Kick-off: pneumatic collision and overload sensor for robot tools

Our robot customers keep breaking wrists and tools in crashes. They want a unit between wrist and tool that is rigid in normal work, gives way under overload and stops the robot. We expect to make 300 a year.

**Loads**
- Tools weigh up to 50 kg, with their centre of mass 250 mm from the tool face.
- At 6 bar it gives way at a 7,000 N push, a 430 Nm tilting moment in any direction, or a 450 Nm twist, each within 10%.
- The controller sets the limit through the air supply, 1 to 6 bar. At 1 bar the tilting limit is 120 Nm or less.

**Crash**
- The stop signal comes within 0.3 mm of head-on movement. A broken wire also stops the robot.
- The robot reacts in 10 ms and brakes at 6 m/s². From 0.25 m/s it must stop before the travel ends, head-on or in a side hit at the tool's centre of mass.
- A twist may run a full turn either way.
- A crash at 1 m/s must not burst the unit.

**Afterwards**
- It is reset by hand, in one position only, to ±0.05 mm and ±5 arcminutes.
- Without air the tool stays captive and the bare tool flange stays seated.

**Size and surroundings**
- Body within 220 mm diameter and 100 mm height, fittings within 130 mm of the axis, mass up to 8 kg.
- 5 to 60 °C, workshop dust.

**Interfaces**
- Tool: ISO 9409-1-160-6-M10, with a 100 mm centring recess 8 mm deep.
- Robot: flat flange, six M8 on 186 mm, two 10 mm pins on 160 mm.
- Air: G1/8, 6 mm tube. Signal: 24 V DC, three-pin M8 plug.

We are a precision machine shop with a jig grinder. The volume pays for no casting patterns or moulds, and one fitter must be able to assemble the unit without matching parts by hand.

## Design

**What the crash asks for**

I start with the stopping distance. At 0.25 m/s the robot travels 0.3 mm before the signal, 2.5 mm while it reacts and 0.25²/(2 × 6) = 5.2 mm while it brakes. That is 8.0 mm, so I give the unit a 9.5 mm stroke.

The tool sets the lower bound on the holding moment. If the joint lies 44 mm behind the tool face, 50 kg held sideways loads it with 490 N × 0.294 m = 144 Nm. That is a third of the 430 Nm limit and leaves the rest for acceleration.

**What holds the tool**

A spring pack could hold 7,000 N, but someone would have to reset it by hand for each tool. The controller already sets the air pressure, so a piston does the holding. Air alone would need a bore of 122 mm at 6 bar. I take 120 mm and add four helper springs, which are needed anyway to keep the flange seated without air. Less the 6 mm rod on its axis, the bore gives 11,282 mm² × 0.6 = 6,769 N. Each spring has 6.71 N/mm and is compressed 11.7 mm, so the four add 314 N. Together that is 7,083 N.

For the tilt I consider three support points at a 61 mm radius. Between two points the lever falls to 61 × cos 60° = 30.5 mm, so the limit would be half as high in some directions. A full circular land 122 mm across avoids this: 7,083 N × 61 mm = 432 Nm. Where a detent seat interrupts the edge, the lever is still 60.6 mm.

The piston must press on the middle of the head. A flat piston on the head's 72 mm crown would move to the crown's far edge in a tilt and work on a 97 mm lever, or 687 Nm. So a thrust disc with a 24 mm ball nose sits in a socket in the head, its centre 2 mm below the land. A needle bearing behind the disc lets the head twist without turning the piston.

**Twist and the way home**

Five conical studs on a 52 mm radius sit in conical seats. Their flanks stand at 42° to the face. With 170 N of seal drag (an estimate) and 8° for greased friction, they climb out at 7,253 N × 0.052 m × tan 50° = 449 Nm. After 3.2 mm of lift they slide on flat tips, and the twist is free. The gaps between studs are 40°, 90°, 70°, 55° and 105°. At any wrong angle enough studs stay on the seat's face or on a lip to hold the head up, so it drops home only once in a turn.

Land and studs can't both fix the height. I leave the studs 0.02 mm short, so the land always bears. The side play is then 0.02/tan 42° = 0.022 mm, which on 52 mm is 1.5 arcminutes.

Stud tips and seat lips are rounded to 5.5 mm because they pass each other under full load. I estimate 4,180 MPa of contact pressure, close to the 4,200 that I allow hardened steel. This is the most highly loaded spot in the unit. An estimate that close proves nothing, so the contact must be calculated in full, or the lips rounded more.

**One switch for every overload**

A push, a tilt and a twist all raise the piston's centre. A switch at the rim would miss a tilt about its own side, so several would be needed. I put one inductive switch near the axis, in a post that hangs from the cylinder roof, outside the air. The rod on the piston carries a round steel target 1 mm above it. The switching point is taught at 0.2 mm of lift. The sensing spot lies 8.7 mm off the axis, and a piston canted by 0.5° shifts the reading by 0.08 mm, so the signal comes between 0.12 and 0.28 mm before drift. The output is high when seated, so a broken wire reads as a crash.

The post reaches into a pocket in the piston, whose floor lies 19.5 mm below the upper rim. Stacked above the piston instead, it would push the height to about 110 mm.

**Trapped air**

The stroke sweeps 107 cm³ out of about 190, and the only exit is the supply tube. I estimate 10 bar at 0.25 m/s and 17 bar at 1 m/s. The roof is 6 mm thick, and 5.3 mm under the recess for the switch's lid. Taken as a clamped plate, it sees 0.75 × 1.7 × 60²/5.3² = 163 MPa there. The groove for the switch lead leaves 3 mm, and there the hoop moment gives about 250 MPa. 7075-T6 yields near 480. Two 3 mm airways open in the top corner of the chamber and together are wider than a 4 mm tube bore. They are drilled through a side bore, which a pressed plug then closes. Eight wells in the piston add air volume; four of them hold the springs.

**Pieces for a machine shop**

Both housings and the tool plate are 7075-T6, turned, milled and hard anodised. In steel they would break the 8 kg limit. No piece needs a pattern or mould. The seat ring is O1 tool steel at 60 HRC. The stem is 42CrMo4 with an induction-hardened head, so that its threads stay tough. Both are ground after hardening. Their seats and stud holes are each finished in one set-up on the jig grinder, because the 0.02 mm play depends on their positions.

Three joints are placed by dowels: housing to housing, ring to housing and plate to stem. The pilots have 0.2 mm of play and only lead the pieces together. One dowel meets a round hole, the other a radial slot that takes up the error in the pair's distance. No matching is needed.

Bought parts are the needle bearing and washer, O-rings, the PTFE guide band, the elbow, the screws, nut and dowels, and the switch ready wired to its M8 socket. The helper springs are ordered shot-peened; by my estimate they fall short of the fatigue margin otherwise. NBR seals suit 5 to 60 °C. A rubber wiper on the neck and a porous pad in the housing keep dust out while the room under the piston breathes.

**Assembly and service**

The seat ring goes into the tool-side housing, and the stem, with its studs, drops through it. Socket, switch and lead are laid into open pockets in the robot face; no cable crosses the joint. The piston is pushed up against its springs and the target screwed on, which holds the cylinder together. One fitter needs a clamp for the 300 N. An O-ring is laid in the joint, the halves are screwed together, and the tool plate is screwed to the stem. Only then does the elbow go into the tool-side housing.

The six M8 mounting screws are reached through three notches in the plate. With the air off, the plate twists out of its seats at about 484 N × 0.052 m × tan 50° = 30 Nm, by hand on a bar. Two plate positions reach all six.

**Check against the brief**

- Tool of 50 kg: met at 6 bar, 144 of 429 Nm at rest. Held sideways it needs about 1.8 bar, so the low end of the range is for lighter tools.
- Push: met by calculation, 7,083 N, or 7,253 N with seal drag, for 7,000 ± 10%.
- Tilt: met by calculation, 429 to 442 Nm for 430 ± 10%. At 1 bar it is (1,128 + 314 + 170) N × 61 mm = 98 Nm of 120.
- Twist: 449 Nm. Friction between 0.10 and 0.17 moves it from 415 to 477, inside the band. To be tested.
- Signal: not shown. Geometry takes 0.28 of the 0.3 mm, and inductive switches may drift by 10%, here 0.12 mm, so one that keeps under 0.02 mm must be found. The switch's drift with temperature and pressure is to be tested. Stop on a broken wire: met.
- Stopping from 0.25 m/s: met by calculation, 8.0 of 9.5 mm head-on. In a side hit 9.1 mm is needed at the centre of mass, and 4° gives 20 mm.
- Full turn: met, no stop. One home position: met by the stud gaps. Reset by hand: met, 920 N × 0.052 m × 0.14 = 7 Nm without air, tool hanging. Interfaces: met, M10 on 160 mm, 100 by 8 mm recess, M8 on 186 mm, 10 mm pins on 160 mm, G1/8, M8 socket.
- Return accuracy: 0.022 mm and 1.5 arcminutes by geometry. To be tested.
- Crash at 1 m/s: the 17 bar is an estimate, so the first unit, with its halves joined, is to be tested with water at 1.5 × 17 = 26 bar. The all-metal elbow is rated for 30; the usual 16 would fall short even of the crash.
- No air: met. The head can't pass the ring, and 314 N of spring beat 170 N of seal drag and 35 N of weight. A heavy tool held sideways or upward will sag, and the switch reports it.
- Size: met, 200 mm by 90 mm of 220 by 100. The elbow reaches 117 mm from the axis, of 130.
- Mass: met, 7.0 of 8 kg.
- Temperature and dust: to be tested.

Some weak spots stay open. A fast head-on crash compresses the air to nearly 20 kN, since there is no dump valve, and then runs onto a solid stop. That blow isn't worked out: the post and the piston's floor must stand it, or need a crushable stop. A pull releases nothing; the buyer must say whether that will do. To change the switch, the unit must come off the robot. The cylinder must never get air before the halves are joined, because only an M3 screw then holds the piston. At 6 bar that screw would tear and the piston shoot out. So the G1/8 port is in the tool-side housing, and the air crosses the joint through an O-ring. The cylinder alone has only a plain hole there, which takes no fitting. Until the housing screws are tightened, the helper springs hold the joint 0.5 mm open, and the O-ring stands out only 0.3 mm, so it can't seal. A blow gun held to the hole could still fill the cylinder, so the assembly instructions must forbid it, and the bare cylinder needs a bolted guard, not drawn yet.

design.py (build123d, millimetres) builds the pieces and their assembly, and ends with product, the parts list, where each made piece names the folder of its shop programs. Its other words: bodies: what moves as one, the first standing still; joins: how the copies of a body hold; joints: a tree, each at 0 in the pose drawn; after: joints that move first; holds_by: the pair that keeps a setting, or hand, or load; flexible: thin and springy; stops: copies that meet at the end of a range; springs: their two ends; cables: drawn only; order: each copy with the way it comes from, and how far; show: about six seconds of the product at work; stands: false if it is held, hung or bolted down; mounted: what a wall, door or bench holds; bends: pressed aside as the other moves; part_of: the larger machine; yearly: how many are made in a year; spec: the ratings, loads, sizes and flows of such a product; drives: what moves each axis; tools: tool points with their payload; tolerances: datums, sizes and fits that matter, by piece. Part 1 of 2:

FILE: design.py
"""Pneumatic collision and overload sensor, size 200.

Air and four helper springs press a piston on the middle of the stem's head, and the head on the seat ring.
A push lifts the head, a side load rocks it on the edge of its land, a twist drives its conical studs out of their seats:
each raises the piston, and the target on the piston's axis then leaves the proximity switch.
"""
from math import cos, radians, sin, sqrt, tan

from build123d import *


# The whole unit
OUTER_D = 200
HEIGHT = 90
SEAM_Z = 66.5
STROKE = 9.5
TILT = 4
TWIST = 360
BAR, TRIP_N, TRIP_TWIST_NM = 6, 7000, 450
CRASH_BAR = 17  # what the trapped air reaches at the end of a head-on crash at 1 m/s
CONE = 4  # of the housing's underside and the plate's back
EDGE, FINE_EDGE = 0.4, 0.2
LEAD_IN = 1
PILOT_PLAY = 0.2  # comes off each pilot: it only leads two pieces together, and their dowels place them
PRESS = 0.02  # a dowel's tight hole is reamed so much under
SLOT_TRAVEL, SLOT_PLAY = 1, 0.03  # of each pair of dowels, one meets a round hole and the other a radial slot
ROOT_R = 0.8  # inside corners of hardened pieces
DRILL_POINT, HSS_POINT = 140, 118
PITCH = {3: 0.5, 5: 0.8, 6: 1, 8: 1.25, 10: 1.5}
CLEARANCE = {3: 3.4, 5: 5.5, 6: 6.6, 8: 9, 10: 11}
CAP_HEAD = {5: (8.5, 4), 6: (10, 5)}  # ISO 4762: head and key

# Tool plate; its face is ISO 9409-1-160-6-M10
PLATE_RIM = 13.5
PLATE_WEB = 17
ISO_CIRCLE = 160
ISO_THREAD = 10
ISO_ANGLES = range(15, 360, 60)
PIN_D = 10
PIN_ANGLES = (45, 225)
RECESS_D, RECESS_DEPTH = 100, 8
NOTCH_W = 17
NOTCH_ANGLES = range(90, 360, 120)
HUB_D, HUB_TOP, HUB_R = 76, 26, 1
PILOT_DEPTH = 2
HUB_CIRCLE = 50
PLATE_SCREW = 10
PLATE_SCREW_L = 20
PLATE_HEAD_D, PLATE_KEY = 16, 8
PLATE_HEAD_H, KEY_DEPTH, KEY_GUIDE_D, KEY_GUIDE_DEPTH = 6.5, 4.2, 6, 7.5  # DIN 6912: the low head leaves a grip of over one diameter
PLATE_SCREW_ANGLES = range(0, 360, 90)
PLATE_BORE_D, PLATE_BORE_DEPTH = 17.5, 7
PLATE_DOWEL_L = 20
JACK_THREAD = 8

# Stem
NECK_D, NECK_L, NECK_R = 70, 20, 5
HEAD_T, CROWN_D = 8.5, 72  # outside its flat crown the head slopes at the angle of tilt
GUIDE_PLAY, GUIDE_H, GUIDE_STEP = 0.2, 1.5, 0.6  # a narrow band on the rim passes side loads to the cup and spares the piston
LAND_D = 122  # the head rocks on this edge: 7080 N x 61 mm = 432 Nm
LAND_R, LAND_RELIEF = 20, 6  # the edge is rounded, so that it doesn't dent the cup
HOLLOW_D, HOLLOW_DEPTH, HOLLOW_R = 47, 9.5, 2  # it opens from this floor at 45 degrees
PIVOT_D, PIVOT_DROP = 24, 2  # its centre lies just under the land, so that the edge rocks almost without sliding
PIVOT_PLAY = 0.04  # running clearance, off the nose
NOSE_WAIST = 0.1  # behind the ball's equator, to clear the socket's wall in a tilt
GREASE_D, GREASE_FLOOR = 12, 5
STEM_TAP, STEM_DRILL, STEM_SINK = 13.5, 16, 1.2  # the deep countersink adds to the grip

# Detents: a cone in a cone bears along a line however the head turns
STUD_CIRCLE, STUD_FLANK = 104, 42  # 7080 N and 170 of seal drag x 52 mm x tan (42 + 8 for greased friction) = 449 Nm
STUD_ANGLES = (90, 130, 220, 290, 345)  # no two gaps are alike: away from home the other studs carry the head level over a wrong seat
STUD_H, STUD_TIP_D, STUD_RIM = 3.2, 6.5, 0.5  # once out, the studs slide on their flat tips
LIP_R = 5.5  # on stud and seat alike: under 4200 MPa as they pass each other at 6 bar
STUD_PLAY = 0.02  # in height, more than grinding scatters, so that the land always bears; it leaves 0.02 or 1.5 arcminutes each way
SHANK_D, SHANK_L = 8, 6.5
SEAT_DEPTH, SEAT_R = 3.6, 1

# Seat ring
RING_D = 140
RING_BORE = 80
CUP_D, CUP_R = 128, 0.5
FLANGE_D, FLANGE_T = 164, 4
RING_CIRCLE = 152
RING_SCREW, RING_SCREW_L = 5, 12
RING_TAP, RING_DRILL = 9.5, 11
DOWEL_D, DOWEL_DEPTH = 6, 8
DOWEL_ANGLES = (15, 195)
DOWEL_ROOM = 2  # drilled past each dowel
DUST_D, DUST_T, DUST_Z = 88, 1.5, 36.7  # the dust ring and its groove, clear of the plate's hub at full stroke
DUST_BORE = 68.5  # it hugs the neck, which a tilt shifts by 0.6

# Tool-side housing
HOUSING_T = 27.5
ROOM_D, ROOM_DEPTH = 172, 14.5
MOUNT_CIRCLE = 186
MOUNT_SCREW = 8
MOUNT_ANGLES = range(45, 360, 60)
POCKET_W, POCKET_DEPTH = 14, 10.5
HOUSING_SCREW, HOUSING_SCREW_L = 6, 30
HOUSING_SCREW_ANGLES = range(30, 360, 60)
HOUSING_TAP, HOUSING_DRILL = 15, 18
BREATHER_ANGLE = 255
BREATHER_L, BREATHER_W, BREATHER_R = 22, 8, 3
BREATHER_T, BREATHER_PLAY = 3, 0.2
PLENUM_L, PLENUM_W, PLENUM_DEPTH, VENT_D = 18, 4.5, 2, 3
PORT_ANGLE, PORT_RISE = 180, -10  # under the joint, which the air must cross: the cylinder alone takes no fitting
PORT_D, PORT_PITCH, PORT_CORE = 9.728, 0.907, 8.8  # G1/8, ISO 228
PORT_TAP, PORT_DRILL = 7.5, 10
CROSSING_D, CROSSING_R = 4.5, 92.5  # the air's way up through the joint
JOINT_RING_D, JOINT_CORD = 5, 1.5
JOINT_GLAND_D, JOINT_GLAND_DEPTH = 8.2, 1.2  # the ring stands out 0.3, less than the catch gap by which the springs hold an unscrewed joint open

# Robot-side housing
SPIGOT_L = 4
SKIRT_D, SKIRT_L = 136, 6  # its end stops the head's far rim at 4.5 degrees of tilt
BORE_D, ROOF_T, ROOF_R = 120, 6, 1  # less the rod, 6769 N at 6 bar
SEAL_LEAD_L, SEAL_LEAD_ANGLE = 2, 20
POST_D = 50  # it hangs from the roof, houses the switch outside the air and stops the piston
HOUSING_BORE_D, HOUSING_BORE_DEPTH = 11, 6.5
ROBOT_PIN_DEPTH = 12
DUCT_D, DUCT_L, DUCT_RISE = 8, 5, 9  # the airways are drilled through this side bore, and the air comes up into it from the joint
PLUG_D, PLUG_L = 10, 4.5
AIRWAY_D, AIRWAY_SLOPE, AIRWAY_DROP = 3, 11, 1.8  # they open above the seal at any stroke
AIRWAYS = (-1.9, 1.9)  # two side by side, together wider than the tube, to let the air out in a crash
SPOT_D, SPOT_DEPTH = 15, 0.5
BADGE_ANGLE, BADGE_RISE = 270, 8.5
BADGE_L, BADGE_W, BADGE_DEPTH = 24.5, 9, 2
BADGE_T, BADGE_PLAY = 0.5, 0.3

# Piston and thrust disc
PISTON_PLAY, PISTON_T = 0.6, 18  # only the guide band touches the bore
ROCK_GAP = 3.5  # over the head, whose rim rises in a tilt
DISH_D, DISH_DEPTH, POST_ROOM = 110, 6, 1
WELL_D, WELL_DEPTH, WELL_CIRCLE = 26, 14.5, 83  # air room, so that the pressure climbs less in a crash
WELL_ANGLES = range(0, 360, 45)
BOSS_D, BOSS_R = 44, 2  # it widens from this foot at 45 degrees
PISTON_FLOOR = 3.5
PISTON_LAND = 1.5
SEAL_D, SEAL_CORD, SEAL_GROOVE_W, SEAL_ROOT_D = 114.5, 3, 4, 114.6  # squeezed 10%, so that the springs overcome its drag
BAND_W, BAND_T, BAND_GROOVE_W, BAND_GAP, BAND_PLAY = 4, 1.5, 4.1, 2, 0.08
DISC_D, DISC_PLAY, DISC_T, DISC_SEAT, NOSE_L, NOSE_TIP = 35, 0.04, 3, 5, 3, 11
BEARING_BORE, BEARING_T, RACE_T, BEARING_PLAY = 20, 2, 1, 0.2  # AXK 2035 on AS 2035, ISO 3031
NEEDLES, NEEDLE_L, CAGE_T = 24, 5, 1.4
SPRING_D, SPRING_WIRE, SPRING_COILS, SPRING_FREE = 25, 2.2, 3, 36.2  # shot-peened; 315 N together as fitted
SPRING_ANGLES = WELL_ANGLES[::2]

# Target rod, on the piston's axis
ROD_D, ROD_HOLE_D, ROD_SEAT_D, ROD_COLLAR_D, ROD_COLLAR_T = 6, 6.4, 8, 14, 2
ROD_CORD, ROD_GLAND_D, ROD_GROOVE_W, ROD_SEAL_AT = 2, 9.4, 2.6, 3  # one such O-ring seals the rod in the post, another holds the thrust disc on its stub
STUB_D, STUB_L, STUB_VENT_D = 9, 5.5, 3
TARGET_D, TARGET_T, TARGET_ROOM = 26, 2.5, 0.3
TARGET_WELL_D, CATCH_GAP = 28, 0.5  # with the halves apart, the target lands on its well's floor, short of the switch, and keeps the piston in
SUNK_SCREW, SUNK_SCREW_L, SUNK_HEAD_D, SUNK_KEY = 3, 8, 6.72, 2  # ISO 10642
ROD_TAP, ROD_DRILL = 6.5, 8

# Switch, lead and M8 socket (IEC 61076-2-104): bought as one, and laid into the robot face. x runs toward the socket
SENSOR_L, SENSOR_W, SENSOR_T, SENSOR_PLAY = 16, 8, 4.7, 0.4
SENSOR_X, SENSOR_Y, SENSOR_HOLE_X = 2, 8.5, 6  # its sensing face lies 8.7 off the axis, where a piston canted 0.5 degrees errs by 0.08
SENSOR_GAP = 1  # the output is taught to drop at 0.2 more, so within 0.3 of lift
SENSOR_TAP, SENSOR_DRILL = 4.2, 5
LEAD_D, LEAD_BEND, LEAD_GROOVE = 2, 6, 3
BAY_W, BAY_ENDS, BAY_R = 18, (64, 93), 3
SOCKET_ANGLE, SOCKET_RISE, SOCKET_SPOT_D, SOCKET_PLAY = 120, 14, 17, 0.2
SOCKET_THREAD, SOCKET_PITCH, SOCKET_NOSE = 8, 1, 7
SOCKET_AF, SOCKET_FLANGE_T, SOCKET_TAIL = 12, 2.5, 4
SOCKET_CORD, GLAND_D, GLAND_DEPTH = 1, 10.6, 0.8
SOCKET_MOUTH_D, CONTACT_D, CONTACT_CIRCLE = 5.6, 1, 3.4
NUT_AF, NUT_T = 13, 4  # ISO 4035
LID_W, LID_REACH, LID_T, LID_DEPTH, LID_PLAY = 36, 79, 0.5, 0.7, 0.4

# Air elbow
ELBOW_THREAD_L, ELBOW_BORE, ELBOW_LEG_BORE = 5.5, 4.2, 4.6
ELBOW_AF, ELBOW_HEX_H = 12, 5.8
ELBOW_D, ELBOW_BLOCK, ELBOW_REACH = 7.8, 8, 11.5
SLEEVE_D, SLEEVE_FROM, SLEEVE_TO = 11.2, 9, 19.5
COLLAR_D, COLLAR_NECK_D, COLLAR_NECK_L, COLLAR_T = 10.8, 7.4, 2.3, 1.7
TUBE_D = 6
COLLET_D, COLLET_L, COLLET_LIP = 8.4, 4, 1.5

# Heights and radii that follow
R = OUTER_D / 2
SLOPE = tan(radians(CONE))
STEM_Z = HUB_TOP - PILOT_DEPTH
STEM_DOWEL_DEPTH = PLATE_DOWEL_L / 2 + DOWEL_ROOM
LAND_Z = STEM_Z + NECK_L
PIVOT_Z = LAND_Z - PIVOT_DROP
HEAD_D = CUP_D - GUIDE_PLAY
FLANK_SLOPE, LIP_TANGENT = tan(radians(STUD_FLANK)), tan(radians(STUD_FLANK / 2))
STUD_KNEE = STUD_TIP_D / 2 + LIP_R * LIP_TANGENT
SEAT_KNEE = STUD_KNEE + (STUD_H + STUD_PLAY) / FLANK_SLOPE
SEAT_MOUTH = SEAT_KNEE + LIP_R * LIP_TANGENT
LEDGE_Z = SEAM_Z - ROOM_DEPTH
RING_SLOT_REACH = (FLANGE_D - RING_CIRCLE) / 2
COVER_T = HEIGHT - SEAM_Z
POCKET_FLOOR = POCKET_DEPTH - HOUSING_T
VENT_R = (FLANGE_D + ROOM_D) / 4
SPOT_R = R - SPOT_DEPTH
AIRWAY_Z = COVER_T - ROOF_T - AIRWAY_DROP
PISTON_Z = LAND_Z + HEAD_T + ROCK_GAP
PISTON_D = BORE_D - PISTON_PLAY
BEARING_Z = PIVOT_Z + NOSE_L + DISC_T
SEAT_TOP = BEARING_Z + BEARING_T + RACE_T - PISTON_Z
SEAL_AT = PISTON_T - PISTON_LAND - SEAL_GROOVE_W / 2
BAND_AT = SEAL_AT - SEAL_GROOVE_W / 2 - PISTON_LAND - BAND_GROOVE_W / 2
BAND_ROOT_D = BORE_D - BAND_PLAY - 2 * BAND_T
SPRING_Z = PISTON_Z + PISTON_T - WELL_DEPTH
SPRING_L = HEIGHT - ROOF_T - SPRING_Z
ROD_Z = PISTON_Z + SEAT_TOP
RETAINER_AT = -ROD_COLLAR_T - ROD_SEAL_AT
POST_END = ROD_Z + PISTON_FLOOR + STROKE - SEAM_Z
TARGET_Z = HEIGHT - LID_DEPTH - TARGET_ROOM - STROKE - TARGET_T
SENSOR_Z = TARGET_Z - SENSOR_GAP - SENSOR_T
SENSOR_ENDS = (SENSOR_X - SENSOR_L / 2, SENSOR_X + SENSOR_L / 2)
RISER_X = SENSOR_ENDS[1] + LEAD_BEND
BAY_FLOOR = SOCKET_RISE - (SOCKET_AF + SOCKET_PLAY) / 2
SOCKET_L = SPOT_R - BAY_ENDS[1] + NUT_T + SOCKET_NOSE
TILT_LIFT = round(LAND_D / 2 * sin(radians(TILT)) + (LAND_R + PIVOT_DROP) * (1 - cos(radians(TILT))), 2)

UP = (Align.CENTER, Align.CENTER, Align.MIN)
DOWN = (Align.CENTER, Align.CENTER, Align.MAX)


def polar(r, angle, z=0):
    return (r * cos(radians(angle)), r * sin(radians(angle)), z)


def circle_of(diameter, angles, z=0):
    return [polar(diameter / 2, a, z) for a in angles]


def from_below(points):
    return [Location(p, (180, 0, 0)) for p in points]


def side(r, angle, z):
    """A plane on the round wall: its z points outward, its y up."""
    return Plane(polar(r, angle, z), x_dir=polar(1, angle + 90), z_dir=polar(1, angle))


def toward_socket(x, y, z=0):
    return tuple(Vector(x, y, z).rotate(Axis.Z, SOCKET_ANGLE))


def cone_z(r):
    """The height of the conical underside at a radius, from the seam."""
    return -HOUSING_T - (R - r) * SLOPE


def point_length(d, angle=DRILL_POINT):
    return d / 2 / tan(radians(angle / 2))


def outline(*corners, plane=Plane.XZ):
    """A sketch through corners (u, v), or (u, v, chamfer or fillet, size)."""
    with BuildSketch(plane) as sketch:
        with BuildLine():
            Polyline(*[c[:2] for c in corners], close=True)
        make_face()
        for u, v, finish, size in (c for c in corners if len(c) == 4):
            finish(sketch.vertices().sort_by_distance((u, v, 0))[0], size)
    return sketch.sketch


def hole(d, depth, core=None, core_depth=None, mouth=EDGE, point=DRILL_POINT):
    """A drilled hole down from z = 0 with a countersunk mouth; a tapped or counterbored one goes on at its core's size."""
    core, core_depth = core or d, core_depth or depth
    step = [(core / 2, -depth), (core / 2, -core_depth)] if core < d else []
    with BuildPart(mode=Mode.PRIVATE) as tool:
        revolve(outline((0, 0), (d / 2 + mouth, 0), (d / 2, -mouth), (d / 2, -depth), *step, (0, -core_depth - point_length(core, point))), Axis.Z)
    return tool.part


def tapped(d, depth, drilled, mouth=EDGE):
    return hole(d, depth, d - PITCH[d], drilled, mouth)


def dowel_slot(d, depth, reach=SLOT_TRAVEL / 2):
    """A slot along x as far as reach, down from z = 0, with a chamfered mouth: its flanks hold a dowel, and its length takes up the pair's distance."""
    with BuildPart(mode=Mode.PRIVATE) as tool:
        with BuildSketch():
            SlotCenterPoint(((reach - SLOT_TRAVEL / 2) / 2, 0), (reach, 0), d + SLOT_PLAY + 2 * EDGE)
        extrude(amount=-EDGE, taper=45)
        extrude(tool.faces().sort_by(Axis.Z)[0], depth - EDGE)
    return tool.part


def dowel_places(diameter, angles, z=0, facing=1):
    """Where the round hole and the slot for a pair of dowels lie: x points outward, z out of the face."""
    return [Plane(polar(diameter / 2, a, z), x_dir=polar(1, a), z_dir=(0, 0, facing)) for a in angles]


def notch_mouth(width):
    """Where the flank of a notch in the rim turns into the chamfer of its mouth."""
    return sqrt(R**2 - (width / 2) ** 2) - EDGE


def notch_sketch(width, angles, z):
    """Round-ended notches in the rim, about the mounting circle."""
    half, mouth = width / 2, notch_mouth(width) - MOUNT_CIRCLE / 2
    with BuildSketch(Plane.XY.offset(z)) as sketch:
        with PolarLocations(MOUNT_CIRCLE / 2, len(angles), angles[0]):
            Circle(half)
            Polygon((0, -half), (mouth, -half), (mouth + half, -width), (mouth + half, width), (mouth, half), (0, half), align=None)
    return sketch.sketch


def notch_edges(face):
    """The edges of a face's notches, without their mouths."""
    return [e for e in face.outer_wire().edges() if e.length > 2 and Vector((e @ 0.5).X, (e @ 0.5).Y).length < R - 2]


def robot_side_housing_section():
    spigot, bore, roof = (ROOM_D - PILOT_PLAY) / 2, BORE_D / 2, COVER_T - ROOF_T
    return outline(
        (0, COVER_T), (R, COVER_T, chamfer, EDGE), (R, 0, chamfer, FINE_EDGE), (spigot, 0), (spigot, -SPIGOT_L, chamfer, EDGE),
        (SKIRT_D / 2, -SPIGOT_L), (SKIRT_D / 2, -SKIRT_L, chamfer, EDGE),
        (bore + SEAL_LEAD_L * tan(radians(SEAL_LEAD_ANGLE)), -SKIRT_L), (bore, SEAL_LEAD_L - SKIRT_L), (bore, roof, fillet, ROOF_R),
        (POST_D / 2, roof, fillet, ROOF_R), (POST_D / 2, POST_END, chamfer, LEAD_IN), (0, POST_END))


def switch_slots():
    """The round-ended slots in the robot face: both centres on the floor, and the width."""
    lid, pocket, groove = COVER_T - LID_DEPTH, SENSOR_Z - SEAM_Z, COVER_T - LEAD_GROOVE
    return {"lid's recess": (toward_socket(0, 0, lid), toward_socket(LID_REACH, 0, lid), LID_W),
            "switch's pocket": (toward_socket(SENSOR_ENDS[0], SENSOR_Y, pocket), toward_socket(RISER_X + EDGE, SENSOR_Y, pocket), SENSOR_W + SENSOR_PLAY),
            "lead's groove": (toward_socket(RISER_X, SENSOR_Y, groove), toward_socket(BAY_ENDS[0] + LEAD_GROOVE, 0, groove), LEAD_GROOVE)}


def make_robot_side_housing():
    """The cylinder. Origin: the middle of the joint face."""
    with BuildPart() as part:
        revolve(robot_side_housing_section(), Axis.Z)
        with Locations(*circle_of(MOUNT_CIRCLE, MOUNT_ANGLES, COVER_T)):
            add(hole(CLEARANCE[MOUNT_SCREW], COVER_T), mode=Mode.SUBTRACT)
        with Locations(*circle_of(MOUNT_CIRCLE, HOUSING_SCREW_ANGLES, COVER_T)):
            add(hole(HOUSING_BORE_D, HOUSING_BORE_DEPTH, CLEARANCE[HOUSING_SCREW], COVER_T), mode=Mode.SUBTRACT)
        with Locations(*circle_of(ISO_CIRCLE, PIN_ANGLES, COVER_T)):  # H7, for the robot adapter's pins
            add(hole(PIN_D, ROBOT_PIN_DEPTH), mode=Mode.SUBTRACT)
        at_hole, at_slot = dowel_places(MOUNT_CIRCLE, DOWEL_ANGLES, facing=-1)
        with Locations(at_hole):
            add(hole(DOWEL_D, DOWEL_DEPTH + DOWEL_ROOM), mode=Mode.SUBTRACT)
        with Locations(at_slot):
            add(dowel_slot(DOWEL_D, DOWEL_DEPTH + DOWEL_ROOM), mode=Mode.SUBTRACT)
        with Locations(*from_below([(0, 0, POST_END)])):  # the rod's way and its seal's groove
            add(hole(ROD_HOLE_D, COVER_T), mode=Mode.SUBTRACT)
        with Locations((0, 0, POST_END + ROD_SEAL_AT)):
            Cylinder(ROD_GLAND_D / 2, ROD_GROOVE_W, mode=Mode.SUBTRACT)
        with Locations((0, 0, TARGET_Z - CATCH_GAP - SEAM_Z)):
            Cylinder(TARGET_WELL_D / 2, COVER_T, align=UP, mode=Mode.SUBTRACT)
        for start, end, width in switch_slots().values():
            with BuildSketch(Plane.XY.offset(start[2])):
                SlotCenterPoint(((start[0] + end[0]) / 2, (start[1] + end[1]) / 2), end[:2], width)
            extrude(amount=COVER_T, mode=Mode.SUBTRACT)
        with Locations(toward_socket(SENSOR_HOLE_X, SENSOR_Y, SENSOR_Z - SEAM_Z)):
            add(tapped(SUNK_SCREW, SENSOR_TAP, SENSOR_DRILL), mode=Mode.SUBTRACT)
        with BuildSketch(Plane.XY.offset(BAY_FLOOR)):  # the socket drops into this bay, whose floor keeps it from turning
            with PolarLocations(sum(BAY_ENDS) / 2, 1, SOCKET_ANGLE):
                RectangleRounded(BAY_ENDS[1] - BAY_ENDS[0], BAY_W, BAY_R)
        extrude(amount=COVER_T, mode=Mode.SUBTRACT)
        with Locations(side(SPOT_R, SOCKET_ANGLE, SOCKET_RISE)):
            Cylinder(SOCKET_SPOT_D / 2, 2 * SPOT_DEPTH, align=UP, mode=Mode.SUBTRACT)
            Cylinder((SOCKET_THREAD + SOCKET_PLAY) / 2, R - BAY_ENDS[1], align=DOWN, mode=Mode.SUBTRACT)
        with Locations(side(SPOT_R - PLUG_L, PORT_ANGLE, DUCT_RISE)):
            Cylinder((PLUG_D - PRESS) / 2, 2 * PLUG_L, align=UP, mode=Mode.SUBTRACT)
            Cylinder(DUCT_D / 2, DUCT_L, align=DOWN, mode=Mode.SUBTRACT)
        with Locations(*from_below([polar(CROSSING_R, PORT_ANGLE)])):
            add(hole(CROSSING_D, DUCT_RISE, mouth=FINE_EDGE), mode=Mode.SUBTRACT)
        outward = polar(cos(radians(AIRWAY_SLOPE)), PORT_ANGLE, -sin(radians(AIRWAY_SLOPE)))
        with Locations(Plane(polar(BORE_D / 2, PORT_ANGLE, AIRWAY_Z), x_dir=polar(1, PORT_ANGLE + 90), z_dir=outward)):
            with Locations(*[(across, 0, -ROOF_R) for across in AIRWAYS]):
                Cylinder(AIRWAY_D / 2, CROSSING_R - BORE_D / 2 + ROOF_R, align=UP, mode=Mode.SUBTRACT)
        with BuildSketch(side(R - BADGE_DEPTH, BADGE_ANGLE, BADGE_RISE)):
            SlotOverall(BADGE_L, BADGE_W)
        extrude(amount=2 * BADGE_DEPTH, mode=Mode.SUBTRACT)
        wall = part.faces().filter_by(GeomType.CYLINDER).sort_by(SortBy.AREA)[-1]
        chamfer(wall.inner_wires().sort_by_distance(polar(R, BADGE_ANGLE, BADGE_RISE))[0].edges(), FINE_EDGE)
    return part.part


def tool_side_housing_section():
    return outline(
        (ROOM_D / 2, 0, chamfer, LEAD_IN), (R, 0, chamfer, FINE_EDGE), (R, cone_z(R), chamfer, EDGE),
        (RING_D / 2, cone_z(RING_D / 2), chamfer, FINE_EDGE), (RING_D / 2, -ROOM_DEPTH, chamfer, LEAD_IN), (ROOM_D / 2, -ROOM_DEPTH))


BREATHER_PLANE = Plane(Rot(0, 0, BREATHER_ANGLE) * Pos((RING_D + BREATHER_L) / 2, 0, cone_z((RING_D + BREATHER_L) / 2)) * Rot(0, -CONE, 0))


def make_tool_side_housing():
    """Carries seat ring, breather and air port. Origin: the middle of the joint face."""
    with BuildPart() as part:
        revolve(tool_side_housing_section(), Axis.Z)
        extrude(notch_sketch(POCKET_W, MOUNT_ANGLES, POCKET_FLOOR), -HOUSING_T, mode=Mode.SUBTRACT)
        chamfer(notch_edges(part.faces().filter_by(GeomType.CONE).sort_by(SortBy.AREA)[-1]), FINE_EDGE)
        chamfer(part.edges().filter_by(GeomType.CIRCLE).filter_by_position(Axis.Z, POCKET_FLOOR - EDGE, POCKET_FLOOR + EDGE).group_by(SortBy.RADIUS)[-1], FINE_EDGE)
        with Locations(*from_below(circle_of(MOUNT_CIRCLE, MOUNT_ANGLES, POCKET_FLOOR))):
            add(hole(CLEARANCE[MOUNT_SCREW], HOUSING_T), mode=Mode.SUBTRACT)
        with Locations(*circle_of(MOUNT_CIRCLE, HOUSING_SCREW_ANGLES)):
            add(tapped(HOUSING_SCREW, HOUSING_TAP, HOUSING_DRILL), mode=Mode.SUBTRACT)
        with Locations(*circle_of(RING_CIRCLE, MOUNT_ANGLES, -ROOM_DEPTH)):
            add(tapped(RING_SCREW, RING_TAP, RING_DRILL), mode=Mode.SUBTRACT)
        with Locations(*circle_of(MOUNT_CIRCLE, DOWEL_ANGLES), *circle_of(RING_CIRCLE, DOWEL_ANGLES, -ROOM_DEPTH)):
            add(hole(DOWEL_D - PRESS, DOWEL_DEPTH + DOWEL_ROOM), mode=Mode.SUBTRACT)
        with BuildSketch(BREATHER_PLANE.offset(BREATHER_T)):
            with Locations((-BREATHER_W / 2, 0)):
                RectangleRounded(BREATHER_L + BREATHER_W, BREATHER_W, BREATHER_R)
        extrude(amount=-HOUSING_T, mode=Mode.SUBTRACT)
        with BuildSketch(BREATHER_PLANE.offset(BREATHER_T + PLENUM_DEPTH)):
            SlotOverall(PLENUM_L, PLENUM_W)
        extrude(amount=-HOUSING_T, mode=Mode.SUBTRACT)
        with Locations(polar(VENT_R, BREATHER_ANGLE, -ROOM_DEPTH)):
            Cylinder(VENT_D / 2, HOUSING_T, align=DOWN, mode=Mode.SUBTRACT)
        with Locations(polar(CROSSING_R, PORT_ANGLE)):  # the joint seal's seat, and the way up from the port
            add(hole(JOINT_GLAND_D, JOINT_GLAND_DEPTH, CROSSING_D, -PORT_RISE, mouth=FINE_EDGE), mode=Mode.SUBTRACT)
        with Locations(side(SPOT_R, PORT_ANGLE, PORT_RISE)):
            Cylinder(SPOT_D / 2, 2 * SPOT_DEPTH, align=UP, mode=Mode.SUBTRACT)
            add(hole(PORT_D, PORT_TAP, PORT_CORE, PORT_DRILL, mouth=FINE_EDGE), mode=Mode.SUBTRACT)
    return part.part


def tool_plate_section():
    return outline(
        (0, RECESS_DEPTH), (RECESS_D / 2, RECESS_DEPTH), (RECESS_D / 2, 0, chamfer, EDGE), (R, 0, chamfer, EDGE), (R, PLATE_RIM, chamfer, EDGE),
        (R - (PLATE_WEB - PLATE_RIM) / SLOPE, PLATE_WEB), (HUB_D / 2, PLATE_WEB, fillet, HUB_R), (HUB_D / 2, HUB_TOP, chamfer, LEAD_IN),
        (NECK_D / 2, HUB_TOP, chamfer, EDGE), (NECK_D / 2, STEM_Z), (0, STEM_Z))


def make_tool_plate():
    """Origin: the middle of the tool face."""
    with BuildPart() as part:
        revolve(tool_plate_section(), Axis.Z)
        extrude(notch_sketch(NOTCH_W, NOTCH_ANGLES, 0), PLATE_WEB, mode=Mode.SUBTRACT)
        chamfer(notch_edges(part.faces().sort_by(Axis.Z)[0]), FINE_EDGE)
        with Locations(*from_below(circle_of(ISO_CIRCLE, ISO_ANGLES))):
            add(hole(ISO_THREAD, PLATE_WEB), mode=Mode.SUBTRACT)
        with Locations(*from_below(circle_of(ISO_CIRCLE, PIN_ANGLES))):
            add(hole(PIN_D, HUB_TOP), mode=Mode.SUBTRACT)
        with Locations(*from_below(circle_of(HUB_CIRCLE, PIN_ANGLES, RECESS_DEPTH))):
            add(hole(PIN_D - PRESS, HUB_TOP), mode=Mode.SUBTRACT)
        with Locations(*from_below(circle_of(HUB_CIRCLE, PLATE_SCREW_ANGLES, RECESS_DEPTH))):
            add(hole(PLATE_BORE_D, PLATE_BORE_DEPTH, CLEARANCE[PLATE_SCREW], HUB_TOP), mode=Mode.SUBTRACT)
        with Locations(*from_below([(0, 0, RECESS_DEPTH)])):  # a screw in this thread jacks the plate off the stem
            add(hole(JACK_THREAD, HUB_TOP), mode=Mode.SUBTRACT)
    return part.part


def seat_ring_section(stock=0):
    """stock: what is left for grinding on the pilot, under the flange and in the cup."""
    pilot, floor, wall = (RING_D - PILOT_PLAY) / 2 + stock, LAND_Z - LEDGE_Z + stock, CUP_D / 2 - stock
    return outline(
        (RING_BORE / 2, cone_z(RING_BORE / 2) + ROOM_DEPTH, chamfer, EDGE), (pilot, cone_z(pilot) + ROOM_DEPTH, chamfer, EDGE + stock),
        (pilot, -stock, fillet, ROOT_R - stock), (FLANGE_D / 2, -stock, chamfer, EDGE + stock), (FLANGE_D / 2, FLANGE_T, chamfer, EDGE),
        (wall, FLANGE_T, chamfer, LEAD_IN + stock), (wall, floor, fillet, CUP_R), (RING_BORE / 2, floor, chamfer, EDGE + stock))


def detent_seat_section():
    """A conical seat with a round lip, under z = 0."""
    beyond = SEAT_MOUTH + EDGE
    return outline((0, LEAD_IN), (beyond, LEAD_IN), (beyond, 0), (SEAT_KNEE, 0, fillet, LIP_R),
                   (SEAT_KNEE - SEAT_DEPTH / FLANK_SLOPE, -SEAT_DEPTH, fillet, SEAT_R), (0, -SEAT_DEPTH))


def make_seat_ring():
    """The hard cup in which the head sits. Origin: the middle of the flange's underside."""
    seat = revolve(detent_seat_section(), Axis.Z)
    at_hole, at_slot = dowel_places(RING_CIRCLE, DOWEL_ANGLES, FLANGE_T)
    with BuildPart() as part:
        revolve(seat_ring_section(), Axis.Z)
        with Locations(*circle_of(STUD_CIRCLE, STUD_ANGLES, LAND_Z - LEDGE_Z)):
            add(seat, mode=Mode.SUBTRACT)
        with Locations((0, 0, DUST_Z - LEDGE_Z)):
            Cylinder(DUST_D / 2, DUST_T, align=UP, mode=Mode.SUBTRACT)
        with Locations(*circle_of(RING_CIRCLE, MOUNT_ANGLES, FLANGE_T)):
            add(hole(CLEARANCE[RING_SCREW], FLANGE_T), mode=Mode.SUBTRACT)
        with Locations(at_hole):
            add(hole(DOWEL_D, FLANGE_T), mode=Mode.SUBTRACT)
        with Locations(at_slot):  # open to the rim, where the grinding wheel runs out
            add(dowel_slot(DOWEL_D, FLANGE_T, RING_SLOT_REACH), mode=Mode.SUBTRACT)
    return part.part


def stem_section(stock=0):
    """stock: what is left for grinding on neck, land and rim, and in the socket."""
    neck, land, top = (NECK_D - PILOT_PLAY) / 2 + stock, NECK_L - stock, NECK_L + HEAD_T
    floor, pivot, socket = top - HOLLOW_DEPTH, NECK_L - PIVOT_DROP, PIVOT_D / 2 - stock
    knee, band, rim = LAND_D / 2 + (LAND_R + stock) * tan(radians(LAND_RELIEF / 2)), HEAD_D / 2 + stock, HEAD_D / 2 - GUIDE_STEP
    blank = outline(
        (0, 0), (neck, 0, chamfer, EDGE + stock), (neck, land, fillet, NECK_R - stock), (knee, land, fillet, LAND_R + stock),
        (band, land + (band - knee) * tan(radians(LAND_RELIEF)), chamfer, EDGE), (band, land + GUIDE_H), (rim, NECK_L + GUIDE_H + GUIDE_STEP),
        (rim, top - (rim - CROWN_D / 2) * tan(radians(TILT)), chamfer, EDGE), (CROWN_D / 2, top), (HOLLOW_D / 2 + HOLLOW_DEPTH, top),
        (HOLLOW_D / 2, floor, fillet, HOLLOW_R), (socket, floor, chamfer, EDGE + stock), (socket, pivot), (GREASE_D / 2, pivot),
        (GREASE_D / 2, GREASE_FLOOR + point_length(GREASE_D)), (0, GREASE_FLOOR), plane=Plane.XY)
    with BuildSketch(Plane.XZ) as sketch:
        add(blank)
        with Locations((0, pivot)):
            Circle(socket, mode=Mode.SUBTRACT)
    return sketch.sketch


def make_stem():
    """Neck and head in one piece. Origin: the middle of its foot."""
    with BuildPart() as part:
        revolve(stem_section(), Axis.Z)
        with Locations(*from_below(circle_of(HUB_CIRCLE, PLATE_SCREW_ANGLES))):
            add(tapped(PLATE_SCREW, STEM_TAP, STEM_DRILL, STEM_SINK), mode=Mode.SUBTRACT)
        at_hole, at_slot = dowel_places(HUB_CIRCLE, PIN_ANGLES, facing=-1)
        with Locations(at_hole):
            add(hole(PIN_D, STEM_DOWEL_DEPTH), mode=Mode.SUBTRACT)
        with Locations(at_slot):
            add(dowel_slot(PIN_D, STEM_DOWEL_DEPTH), mode=Mode.SUBTRACT)
        with Locations(*from_below(circle_of(STUD_CIRCLE, STUD_ANGLES, NECK_L))):
            add(hole(SHANK_D, HEAD_T, mouth=LEAD_IN), mode=Mode.SUBTRACT)
    return part.part


def detent_stud_section(stock=0):
    """stock: what is left for grinding on nose, shoulder and shank."""
    tip, knee, shank = -STUD_H - stock, STUD_KNEE + stock * LIP_TANGENT, (SHANK_D + PRESS) / 2 + stock
    rim = STUD_KNEE + (STUD_H - STUD_RIM) / FLANK_SLOPE
    return outline((0, tip), (knee, tip, fillet, LIP_R + stock), (rim, tip + (rim - knee) * FLANK_SLOPE), (rim, stock),
                   (shank, stock, fillet, ROOT_R - stock), (shank, SHANK_L, chamfer, EDGE + stock), (0, SHANK_L))


def make_detent_stud():
    """Pressed into the head up to its shoulder, on which the load pushes it. Origin: the middle of that shoulder."""
    with BuildPart() as part:
        revolve(detent_stud_section(), Axis.Z)
    return part.part


def piston_section():
    """Without the two grooves."""
    rim, foot, floor = PISTON_D / 2, SEAT_TOP - DISC_SEAT, SEAT_TOP + PISTON_FLOOR
    dish, pocket = PISTON_T - DISH_DEPTH, POST_D / 2 + POST_ROOM
    return outline(
        (0, SEAT_TOP), (DISC_D / 2, SEAT_TOP), (DISC_D / 2, foot, chamfer, EDGE), (BOSS_D / 2, foot), (BOSS_D / 2 - foot, 0, fillet, BOSS_R),
        (rim, 0, chamfer, EDGE), (rim, PISTON_T, chamfer, EDGE), (DISH_D / 2, PISTON_T, chamfer, EDGE), (DISH_D / 2, dish),
        (pocket, dish, chamfer, EDGE), (pocket, floor, fillet, BOSS_R), (0, floor))


def make_piston():
    """Its boss reaches into the hollow head; every other well holds a spring. Origin: the middle of its underside."""
    with BuildPart() as part:
        revolve(piston_section(), Axis.Z)
        with BuildSketch(Plane.XZ):
            for root, at, width in ((SEAL_ROOT_D, SEAL_AT, SEAL_GROOVE_W), (BAND_ROOT_D, BAND_AT, BAND_GROOVE_W)):
                with Locations((root / 2, at)):
                    Rectangle((BORE_D - root) / 2, width, align=(Align.MIN, Align.CENTER))
        revolve(axis=Axis.Z, mode=Mode.SUBTRACT)
        with Locations(*circle_of(WELL_CIRCLE, WELL_ANGLES, PISTON_T)):
            Cylinder(WELL_D / 2, WELL_DEPTH, align=DOWN, mode=Mode.SUBTRACT)
        with Locations(*from_below([(0, 0, SEAT_TOP)])):
            add(hole(ROD_SEAT_D, PISTON_FLOOR), mode=Mode.SUBTRACT)
    return part.part


def thrust_disc_section(stock=0):
    """stock: what is left for grinding on nose, shoulder, rim and raceway; the wheel also cuts the waist."""
    nose, rim, top = (PIVOT_D - PIVOT_PLAY) / 2 + stock, (DISC_D - DISC_PLAY) / 2 + stock, NOSE_L + DISC_T + stock
    shank = nose if stock else nose - NOSE_WAIST
    disc = outline((0, 0), (shank, 0), (shank, NOSE_L - stock, fillet, ROOT_R - stock), (rim, NOSE_L - stock, chamfer, EDGE),
                   (rim, top, chamfer, EDGE + 2 * stock), (0, top), plane=Plane.XY)
    with BuildSketch(Plane.XZ) as sketch:
        Circle(nose)
        with Locations((0, -NOSE_TIP)):
            Rectangle(rim, NOSE_TIP + NOSE_L, align=Align.MIN, mode=Mode.INTERSECT)
        add(disc)
    return sketch.sketch


def make_thrust_disc():
    """The head tilts on its ball nose; its back runs on the needles, so that a twist doesn't drag the piston round. Origin: the ball's centre."""
    with BuildPart() as part:
        revolve(thrust_disc_section(), Axis.Z)
        with Locations((0, 0, NOSE_L + DISC_T)):
            add(hole(ROD_GLAND_D, STUB_L, point=HSS_POINT), mode=Mode.SUBTRACT)
            Hole(STUB_VENT_D / 2)
    return part.part


def target_rod_section():
    """Without the stub's groove."""
    rod, seat, collar, stub = ROD_D / 2, (ROD_SEAT_D + 2 * PRESS) / 2, ROD_COLLAR_D / 2, STUB_D / 2
    top, step, end = TARGET_Z - ROD_Z, PISTON_FLOOR - FINE_EDGE, -ROD_COLLAR_T - STUB_L
    return outline((0, top), (rod - LEAD_IN * tan(radians(SEAL_LEAD_ANGLE)), top), (rod, top - LEAD_IN), (rod, step), (seat, step, chamfer, FINE_EDGE), (seat, 0),
                   (collar, 0), (collar, -ROD_COLLAR_T, chamfer, FINE_EDGE), (stub, -ROD_COLLAR_T), (stub, end, chamfer, EDGE), (0, end))


def make_target_rod():
    """Pressed into the piston from below, with sealant, up to its collar. Origin: the middle of that collar's top."""
    with BuildPart() as part:
        revolve(target_rod_section(), Axis.Z)
        with BuildSketch(Plane.XZ):
            with Locations((ROD_D / 2, RETAINER_AT)):
                Rectangle(ROD_CORD, ROD_GROOVE_W, align=(Align.MIN, Align.CENTER))
        revolve(axis=Axis.Z, mode=Mode.SUBTRACT)
        with Locations((0, 0, TARGET_Z - ROD_Z)):
            add(tapped(SUNK_SCREW, ROD_TAP, ROD_DRILL), mode=Mode.SUBTRACT)
    return part.part


def make_target():
    """Round, so that the piston may turn. Origin: the middle of its underside."""
    with BuildPart() as part:
        Cylinder(TARGET_D / 2, TARGET_T, align=UP)
        with Locations((0, 0, TARGET_T)):
            CounterSinkHole(CLEARANCE[SUNK_SCREW] / 2, SUNK_HEAD_D / 2, counter_sink_angle=90)
    return part.part


def make_helper_spring():
    with BuildPart() as part:
        Cylinder(SPRING_D / 2, SPRING_L, align=UP)
        Hole(SPRING_D / 2 - SPRING_WIRE)
    return part.part


def make_dust_ring():
    """A flat rubber wiper, sprung into the seat ring's groove; the ground neck slides, tilts and turns in it."""
    with BuildPart() as part:
        Cylinder(DUST_D / 2, DUST_T, align=UP)
        Hole(DUST_BORE / 2)  # drawn flat; the neck turns its lip toward the tool
    return part.part


def make_badge():
    with BuildPart() as part:
        with BuildSketch():
            SlotOverall(BADGE_L - BADGE_PLAY, BADGE_W - BADGE_PLAY)
        extrude(amount=BADGE_T)
    return part.part


def make_duct_plug():
    """Pressed in with sealant, up to the step in the side bore. Origin: the middle of its inner end."""
    with BuildPart() as part:
        Cylinder(PLUG_D / 2, PLUG_L, align=UP)
        chamfer(part.edges().sort_by(Axis.Z)[0], EDGE)
    return part.part


def make_switch_lid():
    """Self-adhesive film over switch, lead and bay; the robot's adapter lies over it."""
    with BuildPart() as part:
        with BuildSketch():
            SlotCenterToCenter(LID_REACH, LID_W - LID_PLAY)
        extrude(amount=LID_T)
    return part.part


def make_breather():
    """The grey pad in the cone: porous, water-repellent polyester, through which the room under the piston breathes."""
    with BuildPart() as part:
        with BuildSketch() as pad:
            Rectangle(BREATHER_L - BREATHER_PLAY, BREATHER_W - BREATHER_PLAY)
            fillet(pad.vertices().group_by(Axis.X)[-1], BREATHER_R)
            split(bisect_by=Plane.YZ.offset(BREATHER_T * SLOPE - (BREATHER_L - BREATHER_PLAY) / 2))  # it leans toward the seat ring
        extrude(amount=BREATHER_T)
    return part.part


def make_cap_screw(d, length):
    """ISO 4762."""
    head, key = CAP_HEAD[d]
    with BuildPart() as part:
        revolve(outline((0, -length), (d / 2, -length, chamfer, 0.6), (d / 2, 0), (head / 2, 0), (head / 2, d, fillet, d / 10), (0, d)), Axis.Z)
        with BuildSketch(Plane.XY.offset(d)):
            RegularPolygon(key / 2, 6, major_radius=False)
        extrude(amount=-0.55 * d, mode=Mode.SUBTRACT)
        with Locations((0, 0, d)):
            Cone(0, 0.6 * key, 0.35 * key, align=DOWN, mode=Mode.SUBTRACT)
    return part.part


def make_plate_screw():
    """DIN 6912."""
    shank, head = PLATE_SCREW / 2, PLATE_HEAD_D / 2
    with BuildPart() as part:
        revolve(outline((0, -PLATE_SCREW_L), (shank, -PLATE_SCREW_L, chamfer, 0.6), (shank, 0), (head, 0), (head, PLATE_HEAD_H, fillet, 1), (0, PLATE_HEAD_H)), Axis.Z)
        with BuildSketch(Plane.XY.offset(PLATE_HEAD_H)):
            RegularPolygon(PLATE_KEY / 2, 6, major_radius=False)
        extrude(amount=-KEY_DEPTH, mode=Mode.SUBTRACT)
        with Locations((0, 0, PLATE_HEAD_H)):
            Cone(0, 0.6 * PLATE_KEY, 0.35 * PLATE_KEY, align=DOWN, mode=Mode.SUBTRACT)
            Hole(KEY_GUIDE_D / 2, KEY_GUIDE_DEPTH)
    return part.part


def make_sunk_screw():
    """ISO 10642."""
    with BuildPart() as part:
        revolve(outline((0, -SUNK_SCREW_L), (SUNK_SCREW / 2, -SUNK_SCREW_L, chamfer, 0.3), (SUNK_SCREW / 2, (SUNK_SCREW - SUNK_HEAD_D) / 2), (SUNK_HEAD_D / 2, 0), (0, 0)), Axis.Z)
        with BuildSketch():
            RegularPolygon(SUNK_KEY / 2, 6, major_radius=False)
        extrude(amount=-1.3, mode=Mode.SUBTRACT)
    return part.part


def make_dowel(d, length):
    """ISO 2338 m6."""
    with BuildPart() as part:
        Cylinder(d / 2, length, align=UP)
        chamfer(part.edges().filter_by(GeomType.CIRCLE), d / 10)
    return part.part


def make_thrust_bearing():
    """Needles in their cage."""
    with BuildPart() as part:
        with Locations((0, 0, BEARING_T / 2)):
            Cylinder((DISC_D - BEARING_PLAY) / 2, CAGE_T)
            with PolarLocations((DISC_D + BEARING_BORE) / 4, NEEDLES):
                Cylinder(BEARING_T / 2, NEEDLE_L, rotation=(0, 90, 0))
        Hole(BEARING_BORE / 2)
    return part.part


def make_bearing_washer():
    with BuildPart() as part:
        Cylinder((DISC_D - BEARING_PLAY) / 2, RACE_T, align=UP)
        chamfer(part.edges().sort_by(Axis.Z)[-1], FINE_EDGE)
        Hole(BEARING_BORE / 2)
    return part.part


def make_o_ring(bore, cord):
    with BuildPart() as part:
        Torus((bore + cord) / 2, cord / 2)
    return part.part


def make_guide_band():
    with BuildPart() as part:
        Cylinder(BAND_ROOT_D / 2 + BAND_T, BAND_W)
        Hole(BAND_ROOT_D / 2)
        with Locations((BORE_D / 2, 0)):  # the scarf at which it opens
            Box(4 * BAND_T, BAND_GAP, 3 * BAND_W, rotation=(45, 0, 0), mode=Mode.SUBTRACT)
    return part.part


def make_proximity_switch():
    """It senses upward, 4 from the end that has no screw. Origin: the middle of its underside."""
    with BuildPart() as part:
        Box(SENSOR_L, SENSOR_W, SENSOR_T, align=UP)
        chamfer(part.edges().group_by(Axis.Z)[0], EDGE)
        with Locations((SENSOR_HOLE_X - SENSOR_X, 0, SENSOR_T)):
            CounterSinkHole(CLEARANCE[SUNK_SCREW] / 2, SUNK_HEAD_D / 2, counter_sink_angle=90)
    return part.part


def hexagon(across_flats, height):
    """A spanner's hexagon on z = 0, its upper corners turned off."""
    with BuildPart(mode=Mode.PRIVATE) as part:
        with BuildSketch():
            RegularPolygon(across_flats / 2, 6, major_radius=False)
        extrude(amount=height)
        Cone(0.48 * across_flats + height * tan(radians(60)), 0.48 * across_flats, height, align=UP, mode=Mode.INTERSECT)
    return part.part


def make_lock_nut():
    with BuildPart() as part:
        add(hexagon(NUT_AF, NUT_T))
        Hole(SOCKET_THREAD / 2)
    return part.part

def make_socket():
    """Origin: the middle of the square flange's face, which bears on the inside of the wall."""
    with BuildPart() as part:
        Box(SOCKET_AF, SOCKET_AF, SOCKET_FLANGE_T, align=DOWN)
        chamfer(part.edges().filter_by(Axis.Z), LEAD_IN)
        Cylinder(GLAND_D / 2, GLAND_DEPTH, align=DOWN, mode=Mode.SUBTRACT)
        revolve(outline((0, -SOCKET_TAIL), (SOCKET_THREAD / 2, -SOCKET_TAIL, chamfer, EDGE), (SOCKET_THREAD / 2, SOCKET_L, chamfer, EDGE), (0, SOCKET_L)), Axis.Z)
        with Locations((0, 0, SOCKET_L)):
            Cylinder(SOCKET_MOUTH_D / 2, SOCKET_NOSE, align=DOWN, mode=Mode.SUBTRACT)
        with Locations(*circle_of(CONTACT_CIRCLE, (0, 90, 180), SOCKET_L - SOCKET_NOSE)):
            Cylinder(CONTACT_D / 2, SOCKET_NOSE - LEAD_IN, align=UP)
    return part.part


ELBOW_LEG = Plane((0, 0, ELBOW_REACH), x_dir=(1, 0, 0), z_dir=(0, -1, 0))


def make_air_elbow():
    """Origin: the middle of its sealing face; the leg points to -y."""
    half, leg = ELBOW_BLOCK / 2, ELBOW_D / 2
    with BuildPart() as part:
        with Locations((0, 0, ELBOW_REACH)):
            Box(ELBOW_BLOCK, ELBOW_BLOCK, ELBOW_BLOCK)
        fillet(part.edges().filter_by(Axis.X).sort_by_distance((0, half, ELBOW_REACH + half))[0], 3)
        fillet([e for e in part.edges().filter_by(Axis.X, reverse=True) if e.center().Y + e.center().Z > ELBOW_REACH], 2)
        add(hexagon(ELBOW_AF, ELBOW_HEX_H), rotation=(0, 0, 30))
        Cylinder(PORT_D / 2, ELBOW_THREAD_L, align=DOWN)
        Cylinder(leg, ELBOW_REACH - 1, align=UP)
        revolve(outline((0, -1), (leg, -1), (leg, -SLEEVE_FROM), (SLEEVE_D / 2, -SLEEVE_FROM, chamfer, 0.8), (SLEEVE_D / 2, -SLEEVE_TO, chamfer, 0.8),
                        (COLLAR_NECK_D / 2, -SLEEVE_TO), (COLLAR_NECK_D / 2, COLLET_LIP - SLEEVE_TO), (COLLET_D / 2, COLLET_LIP - SLEEVE_TO),
                        (COLLET_D / 2, COLLET_L - SLEEVE_TO), (0, COLLET_L - SLEEVE_TO), plane=Plane.XY.offset(ELBOW_REACH)), Axis(ELBOW_LEG.origin, ELBOW_LEG.z_dir))
        with Locations((0, 0, ELBOW_REACH)):
            Cylinder(ELBOW_BORE / 2, ELBOW_REACH + ELBOW_THREAD_L, align=DOWN, mode=Mode.SUBTRACT)
        with Locations(ELBOW_LEG.offset(SLEEVE_TO)):
            CounterBoreHole(ELBOW_LEG_BORE / 2, TUBE_D / 2, SLEEVE_TO - SLEEVE_FROM, SLEEVE_TO + ELBOW_LEG_BORE / 2)
    return part.part


def make_release_collar():
    """The elbow's push ring, captive by its collet. Origin: the end of the elbow's sleeve."""
    end = COLLAR_NECK_L + COLLAR_T
    with BuildPart() as part:
        revolve(outline((TUBE_D / 2, -COLLET_L), (COLLET_D / 2, -COLLET_L), (COLLET_D / 2, -COLLET_LIP), (COLLAR_NECK_D / 2, -COLLET_LIP),
                        (COLLAR_NECK_D / 2, COLLAR_NECK_L), (COLLAR_D / 2, COLLAR_NECK_L, chamfer, 1.1), (COLLAR_D / 2, end, fillet, 0.3),
                        (TUBE_D / 2, end, chamfer, 0.3)), Axis.Z)
    return part.part


if __name__ == "__main__":
    plate_screw = make_plate_screw()
    housing_screw = make_cap_screw(HOUSING_SCREW, HOUSING_SCREW_L)
    ring_screw = make_cap_screw(RING_SCREW, RING_SCREW_L)
    sunk_screw = make_sunk_screw()
    plate_dowel = make_dowel(PIN_D, PLATE_DOWEL_L)
    housing_dowel = make_dowel(DOWEL_D, 2 * DOWEL_DEPTH)
    ring_dowel = make_dowel(DOWEL_D, DOWEL_DEPTH + FLANGE_T)
    stud = make_detent_stud()
    spring = make_helper_spring()
    rod_ring = make_o_ring(ROD_D, ROD_CORD)
    port = side(SPOT_R, PORT_ANGLE, SEAM_Z + PORT_RISE).location
    socket = side(BAY_ENDS[1], SOCKET_ANGLE, SEAM_Z + SOCKET_RISE).location
    assembly = Compound(children=[
        Location((0, 0, SEAM_Z)) * make_robot_side_housing(),  # Robot-side housing-1
        Location((0, 0, SEAM_Z)) * make_tool_side_housing(),  # Tool-side housing-1
        Location(polar(CROSSING_R, PORT_ANGLE, SEAM_Z - JOINT_GLAND_DEPTH / 2)) * make_o_ring(JOINT_RING_D, JOINT_CORD),  # Joint seal-1
        side(SPOT_R - PLUG_L, PORT_ANGLE, SEAM_Z + DUCT_RISE).location * make_duct_plug(),  # Duct plug-1
        *[Location(p) * housing_screw for p in circle_of(MOUNT_CIRCLE, HOUSING_SCREW_ANGLES, HEIGHT - HOUSING_BORE_DEPTH)],  # Housing screw
        *[Location(p) * housing_dowel for p in circle_of(MOUNT_CIRCLE, DOWEL_ANGLES, SEAM_Z - DOWEL_DEPTH)],  # Housing dowel
        Location((0, 0, LEDGE_Z)) * make_seat_ring(),  # Seat ring-1
        *[Location(p) * ring_screw for p in circle_of(RING_CIRCLE, MOUNT_ANGLES, LEDGE_Z + FLANGE_T)],  # Ring screw
        *[Location(p) * ring_dowel for p in circle_of(RING_CIRCLE, DOWEL_ANGLES, LEDGE_Z - DOWEL_DEPTH)],  # Ring dowel
        Location((0, 0, PISTON_Z)) * make_piston(),  # Piston-1
        Location((0, 0, PISTON_Z + SEAL_AT)) * make_o_ring(SEAL_D, SEAL_CORD),  # Piston seal-1
        Location((0, 0, PISTON_Z + BAND_AT)) * make_guide_band(),  # Guide band-1
        Location((0, 0, PIVOT_Z)) * make_thrust_disc(),  # Thrust disc-1
        Location((0, 0, BEARING_Z)) * make_thrust_bearing(),  # Thrust bearing-1
        Location((0, 0, BEARING_Z + BEARING_T)) * make_bearing_washer(),  # Bearing washer-1
        *[Location(p) * spring for p in circle_of(WELL_CIRCLE, SPRING_ANGLES, SPRING_Z)],  # Helper spring
        Location((0, 0, ROD_Z)) * make_target_rod(),  # Target rod-1
        Location((0, 0, SEAM_Z + POST_END + ROD_SEAL_AT)) * rod_ring,  # Rod seal-1
        Location((0, 0, ROD_Z + RETAINER_AT)) * rod_ring,  # Disc retainer-1
        Location((0, 0, TARGET_Z)) * make_target(),  # Target-1
        Location((0, 0, TARGET_Z + TARGET_T)) * sunk_screw,  # Target screw-1
        Location((0, 0, STEM_Z)) * make_stem(),  # Stem-1
        *[Location(p) * stud for p in circle_of(STUD_CIRCLE, STUD_ANGLES, LAND_Z)],  # Detent stud
        Location((0, 0, 0)) * make_tool_plate(),  # Tool plate-1
        *[place * plate_screw for place in from_below(circle_of(HUB_CIRCLE, PLATE_SCREW_ANGLES, RECESS_DEPTH + PLATE_BORE_DEPTH))],  # Plate screw
        *[Location(p) * plate_dowel for p in circle_of(HUB_CIRCLE, PIN_ANGLES, STEM_Z - PLATE_DOWEL_L / 2)],  # Plate dowel
        Location((0, 0, DUST_Z)) * make_dust_ring(),  # Dust ring-1
        Location((0, 0, SEAM_Z)) * BREATHER_PLANE.location * make_breather(),  # Breather-1
        Location(toward_socket(SENSOR_X, SENSOR_Y, SENSOR_Z), (0, 0, SOCKET_ANGLE)) * make_proximity_switch(),  # Proximity switch-1
        Location(toward_socket(SENSOR_HOLE_X, SENSOR_Y, SENSOR_Z + SENSOR_T)) * sunk_screw,  # Switch screw-1
        socket * make_socket(),  # Socket-1
        socket * Location((0, 0, -GLAND_DEPTH / 2)) * make_o_ring(SOCKET_THREAD, SOCKET_CORD),  # Socket seal-1
        socket * Location((0, 0, SPOT_R - BAY_ENDS[1])) * make_lock_nut(),  # Lock nut-1
        Location(polar(LID_REACH / 2, SOCKET_ANGLE, HEIGHT - LID_DEPTH), (0, 0, SOCKET_ANGLE)) * make_switch_lid(),  # Switch lid-1
        port * make_air_elbow(),  # Air elbow-1
        port * ELBOW_LEG.offset(SLEEVE_TO).location * make_release_collar(),  # Release collar-1
        side(R - BADGE_DEPTH, BADGE_ANGLE, SEAM_Z + BADGE_RISE).location * make_badge(),  # Badge-1
    ])


def copies(name, places):
    return [f"{name}-{n + 1}" for n in range(len(places))]


def switch_lead():
    """From the switch's tail up beside the target, along the groove, and down through the bay to the socket."""
    low, high = SENSOR_Z + SENSOR_T / 2, HEIGHT - (LEAD_GROOVE + LID_DEPTH) / 2
    start, end = Vector(toward_socket(RISER_X, SENSOR_Y, high)), Vector(toward_socket(BAY_ENDS[0] + LEAD_GROOVE, 0, high))
    along, outward = (end - start).normalized(), polar(1, SOCKET_ANGLE)
    return [(toward_socket(SENSOR_ENDS[1], SENSOR_Y, low), outward),
            *[(toward_socket(RISER_X, SENSOR_Y, z), (0, 0, 1)) for z in (low + LEAD_BEND, high - LEAD_BEND)],
            (tuple(start + along * LEAD_BEND), tuple(along)), (tuple(end), tuple(along)),
            (polar(BAY_ENDS[1] - SOCKET_TAIL, SOCKET_ANGLE, SEAM_Z + SOCKET_RISE), outward)]


ANODISED = "#b9aa9b anodised aluminium"
ELBOW = "push-in elbow fitting G1/8, all metal, with sealing ring, for 6 mm tube, 30 bar"
ABOVE, BELOW = [0, 0, 1], [0, 0, -1]

product = {
    "name": "Pneumatic collision and overload sensor OPS-200",
    "yearly": 300,
    "part_of": "industrial robot",
    "stands": False,
    "mounted": ["Robot-side housing-1"],
    "pieces": {
        "Robot-side housing": {"folder": "robot_side_housing", "material": "aluminium 7075-T6", "finish": ANODISED},
        "Tool-side housing": {"folder": "tool_side_housing", "material": "aluminium 7075-T6", "finish": ANODISED},
        "Tool plate": {"folder": "tool_plate", "material": "aluminium 7075-T6", "finish": ANODISED},
        "Duct plug": {"folder": "duct_plug", "material": "aluminium 7075-T6", "finish": ANODISED},
        "Seat ring": {"folder": "seat_ring", "material": "tool steel O1", "finish": "blackened steel"},
        "Stem": {"folder": "stem", "material": "alloy steel 42CrMo4", "finish": "blackened steel"},
        "Piston": {"folder": "piston", "material": "alloy steel 42CrMo4", "finish": "nickel"},
        "Thrust disc": {"folder": "thrust_disc", "material": "bearing steel 100Cr6", "finish": "steel"},
        "Helper spring": {"folder": "helper_spring", "material": "spring steel", "finish": "steel"},
        "Detent stud": {"folder": "detent_stud", "material": "bearing steel 100Cr6", "finish": "steel"},
        "Target rod": {"folder": "target_rod", "material": "stainless steel 303", "finish": "stainless steel"},
        "Target": {"folder": "target", "material": "free-cutting steel 11SMnPb30", "finish": "zinc steel"},
        "Dust ring": {"folder": "dust_ring", "material": "rubber NBR", "finish": "black rubber"},
        "Breather": {"folder": "breather", "material": "PET", "finish": "#929296 plastic"},  # a porous grade
        "Switch lid": {"folder": "switch_lid", "material": "PET", "finish": "#929296 plastic"},
        "Badge": {"folder": "badge", "material": "PET", "finish": "#123f68 plastic"},
        # All screws and the lock nut go in with medium threadlocker, which is listed as no join
        "Plate screw": {"bought": f"DIN 6912 M{PLATE_SCREW}x{PLATE_SCREW_L} low-head socket cap screw, class 010.9", "material": "bolt steel 23MnB4", "finish": "zinc steel",
                        "threads": [{"male": True, "d": PLATE_SCREW, "pitch": PITCH[PLATE_SCREW], "from": [0, 0, 0], "to": [0, 0, -PLATE_SCREW_L]}]},
        "Housing screw": {"bought": f"ISO4762 M{HOUSING_SCREW}x{HOUSING_SCREW_L}", "finish": "zinc steel"},
        "Ring screw": {"bought": f"ISO4762 M{RING_SCREW}x{RING_SCREW_L}"},
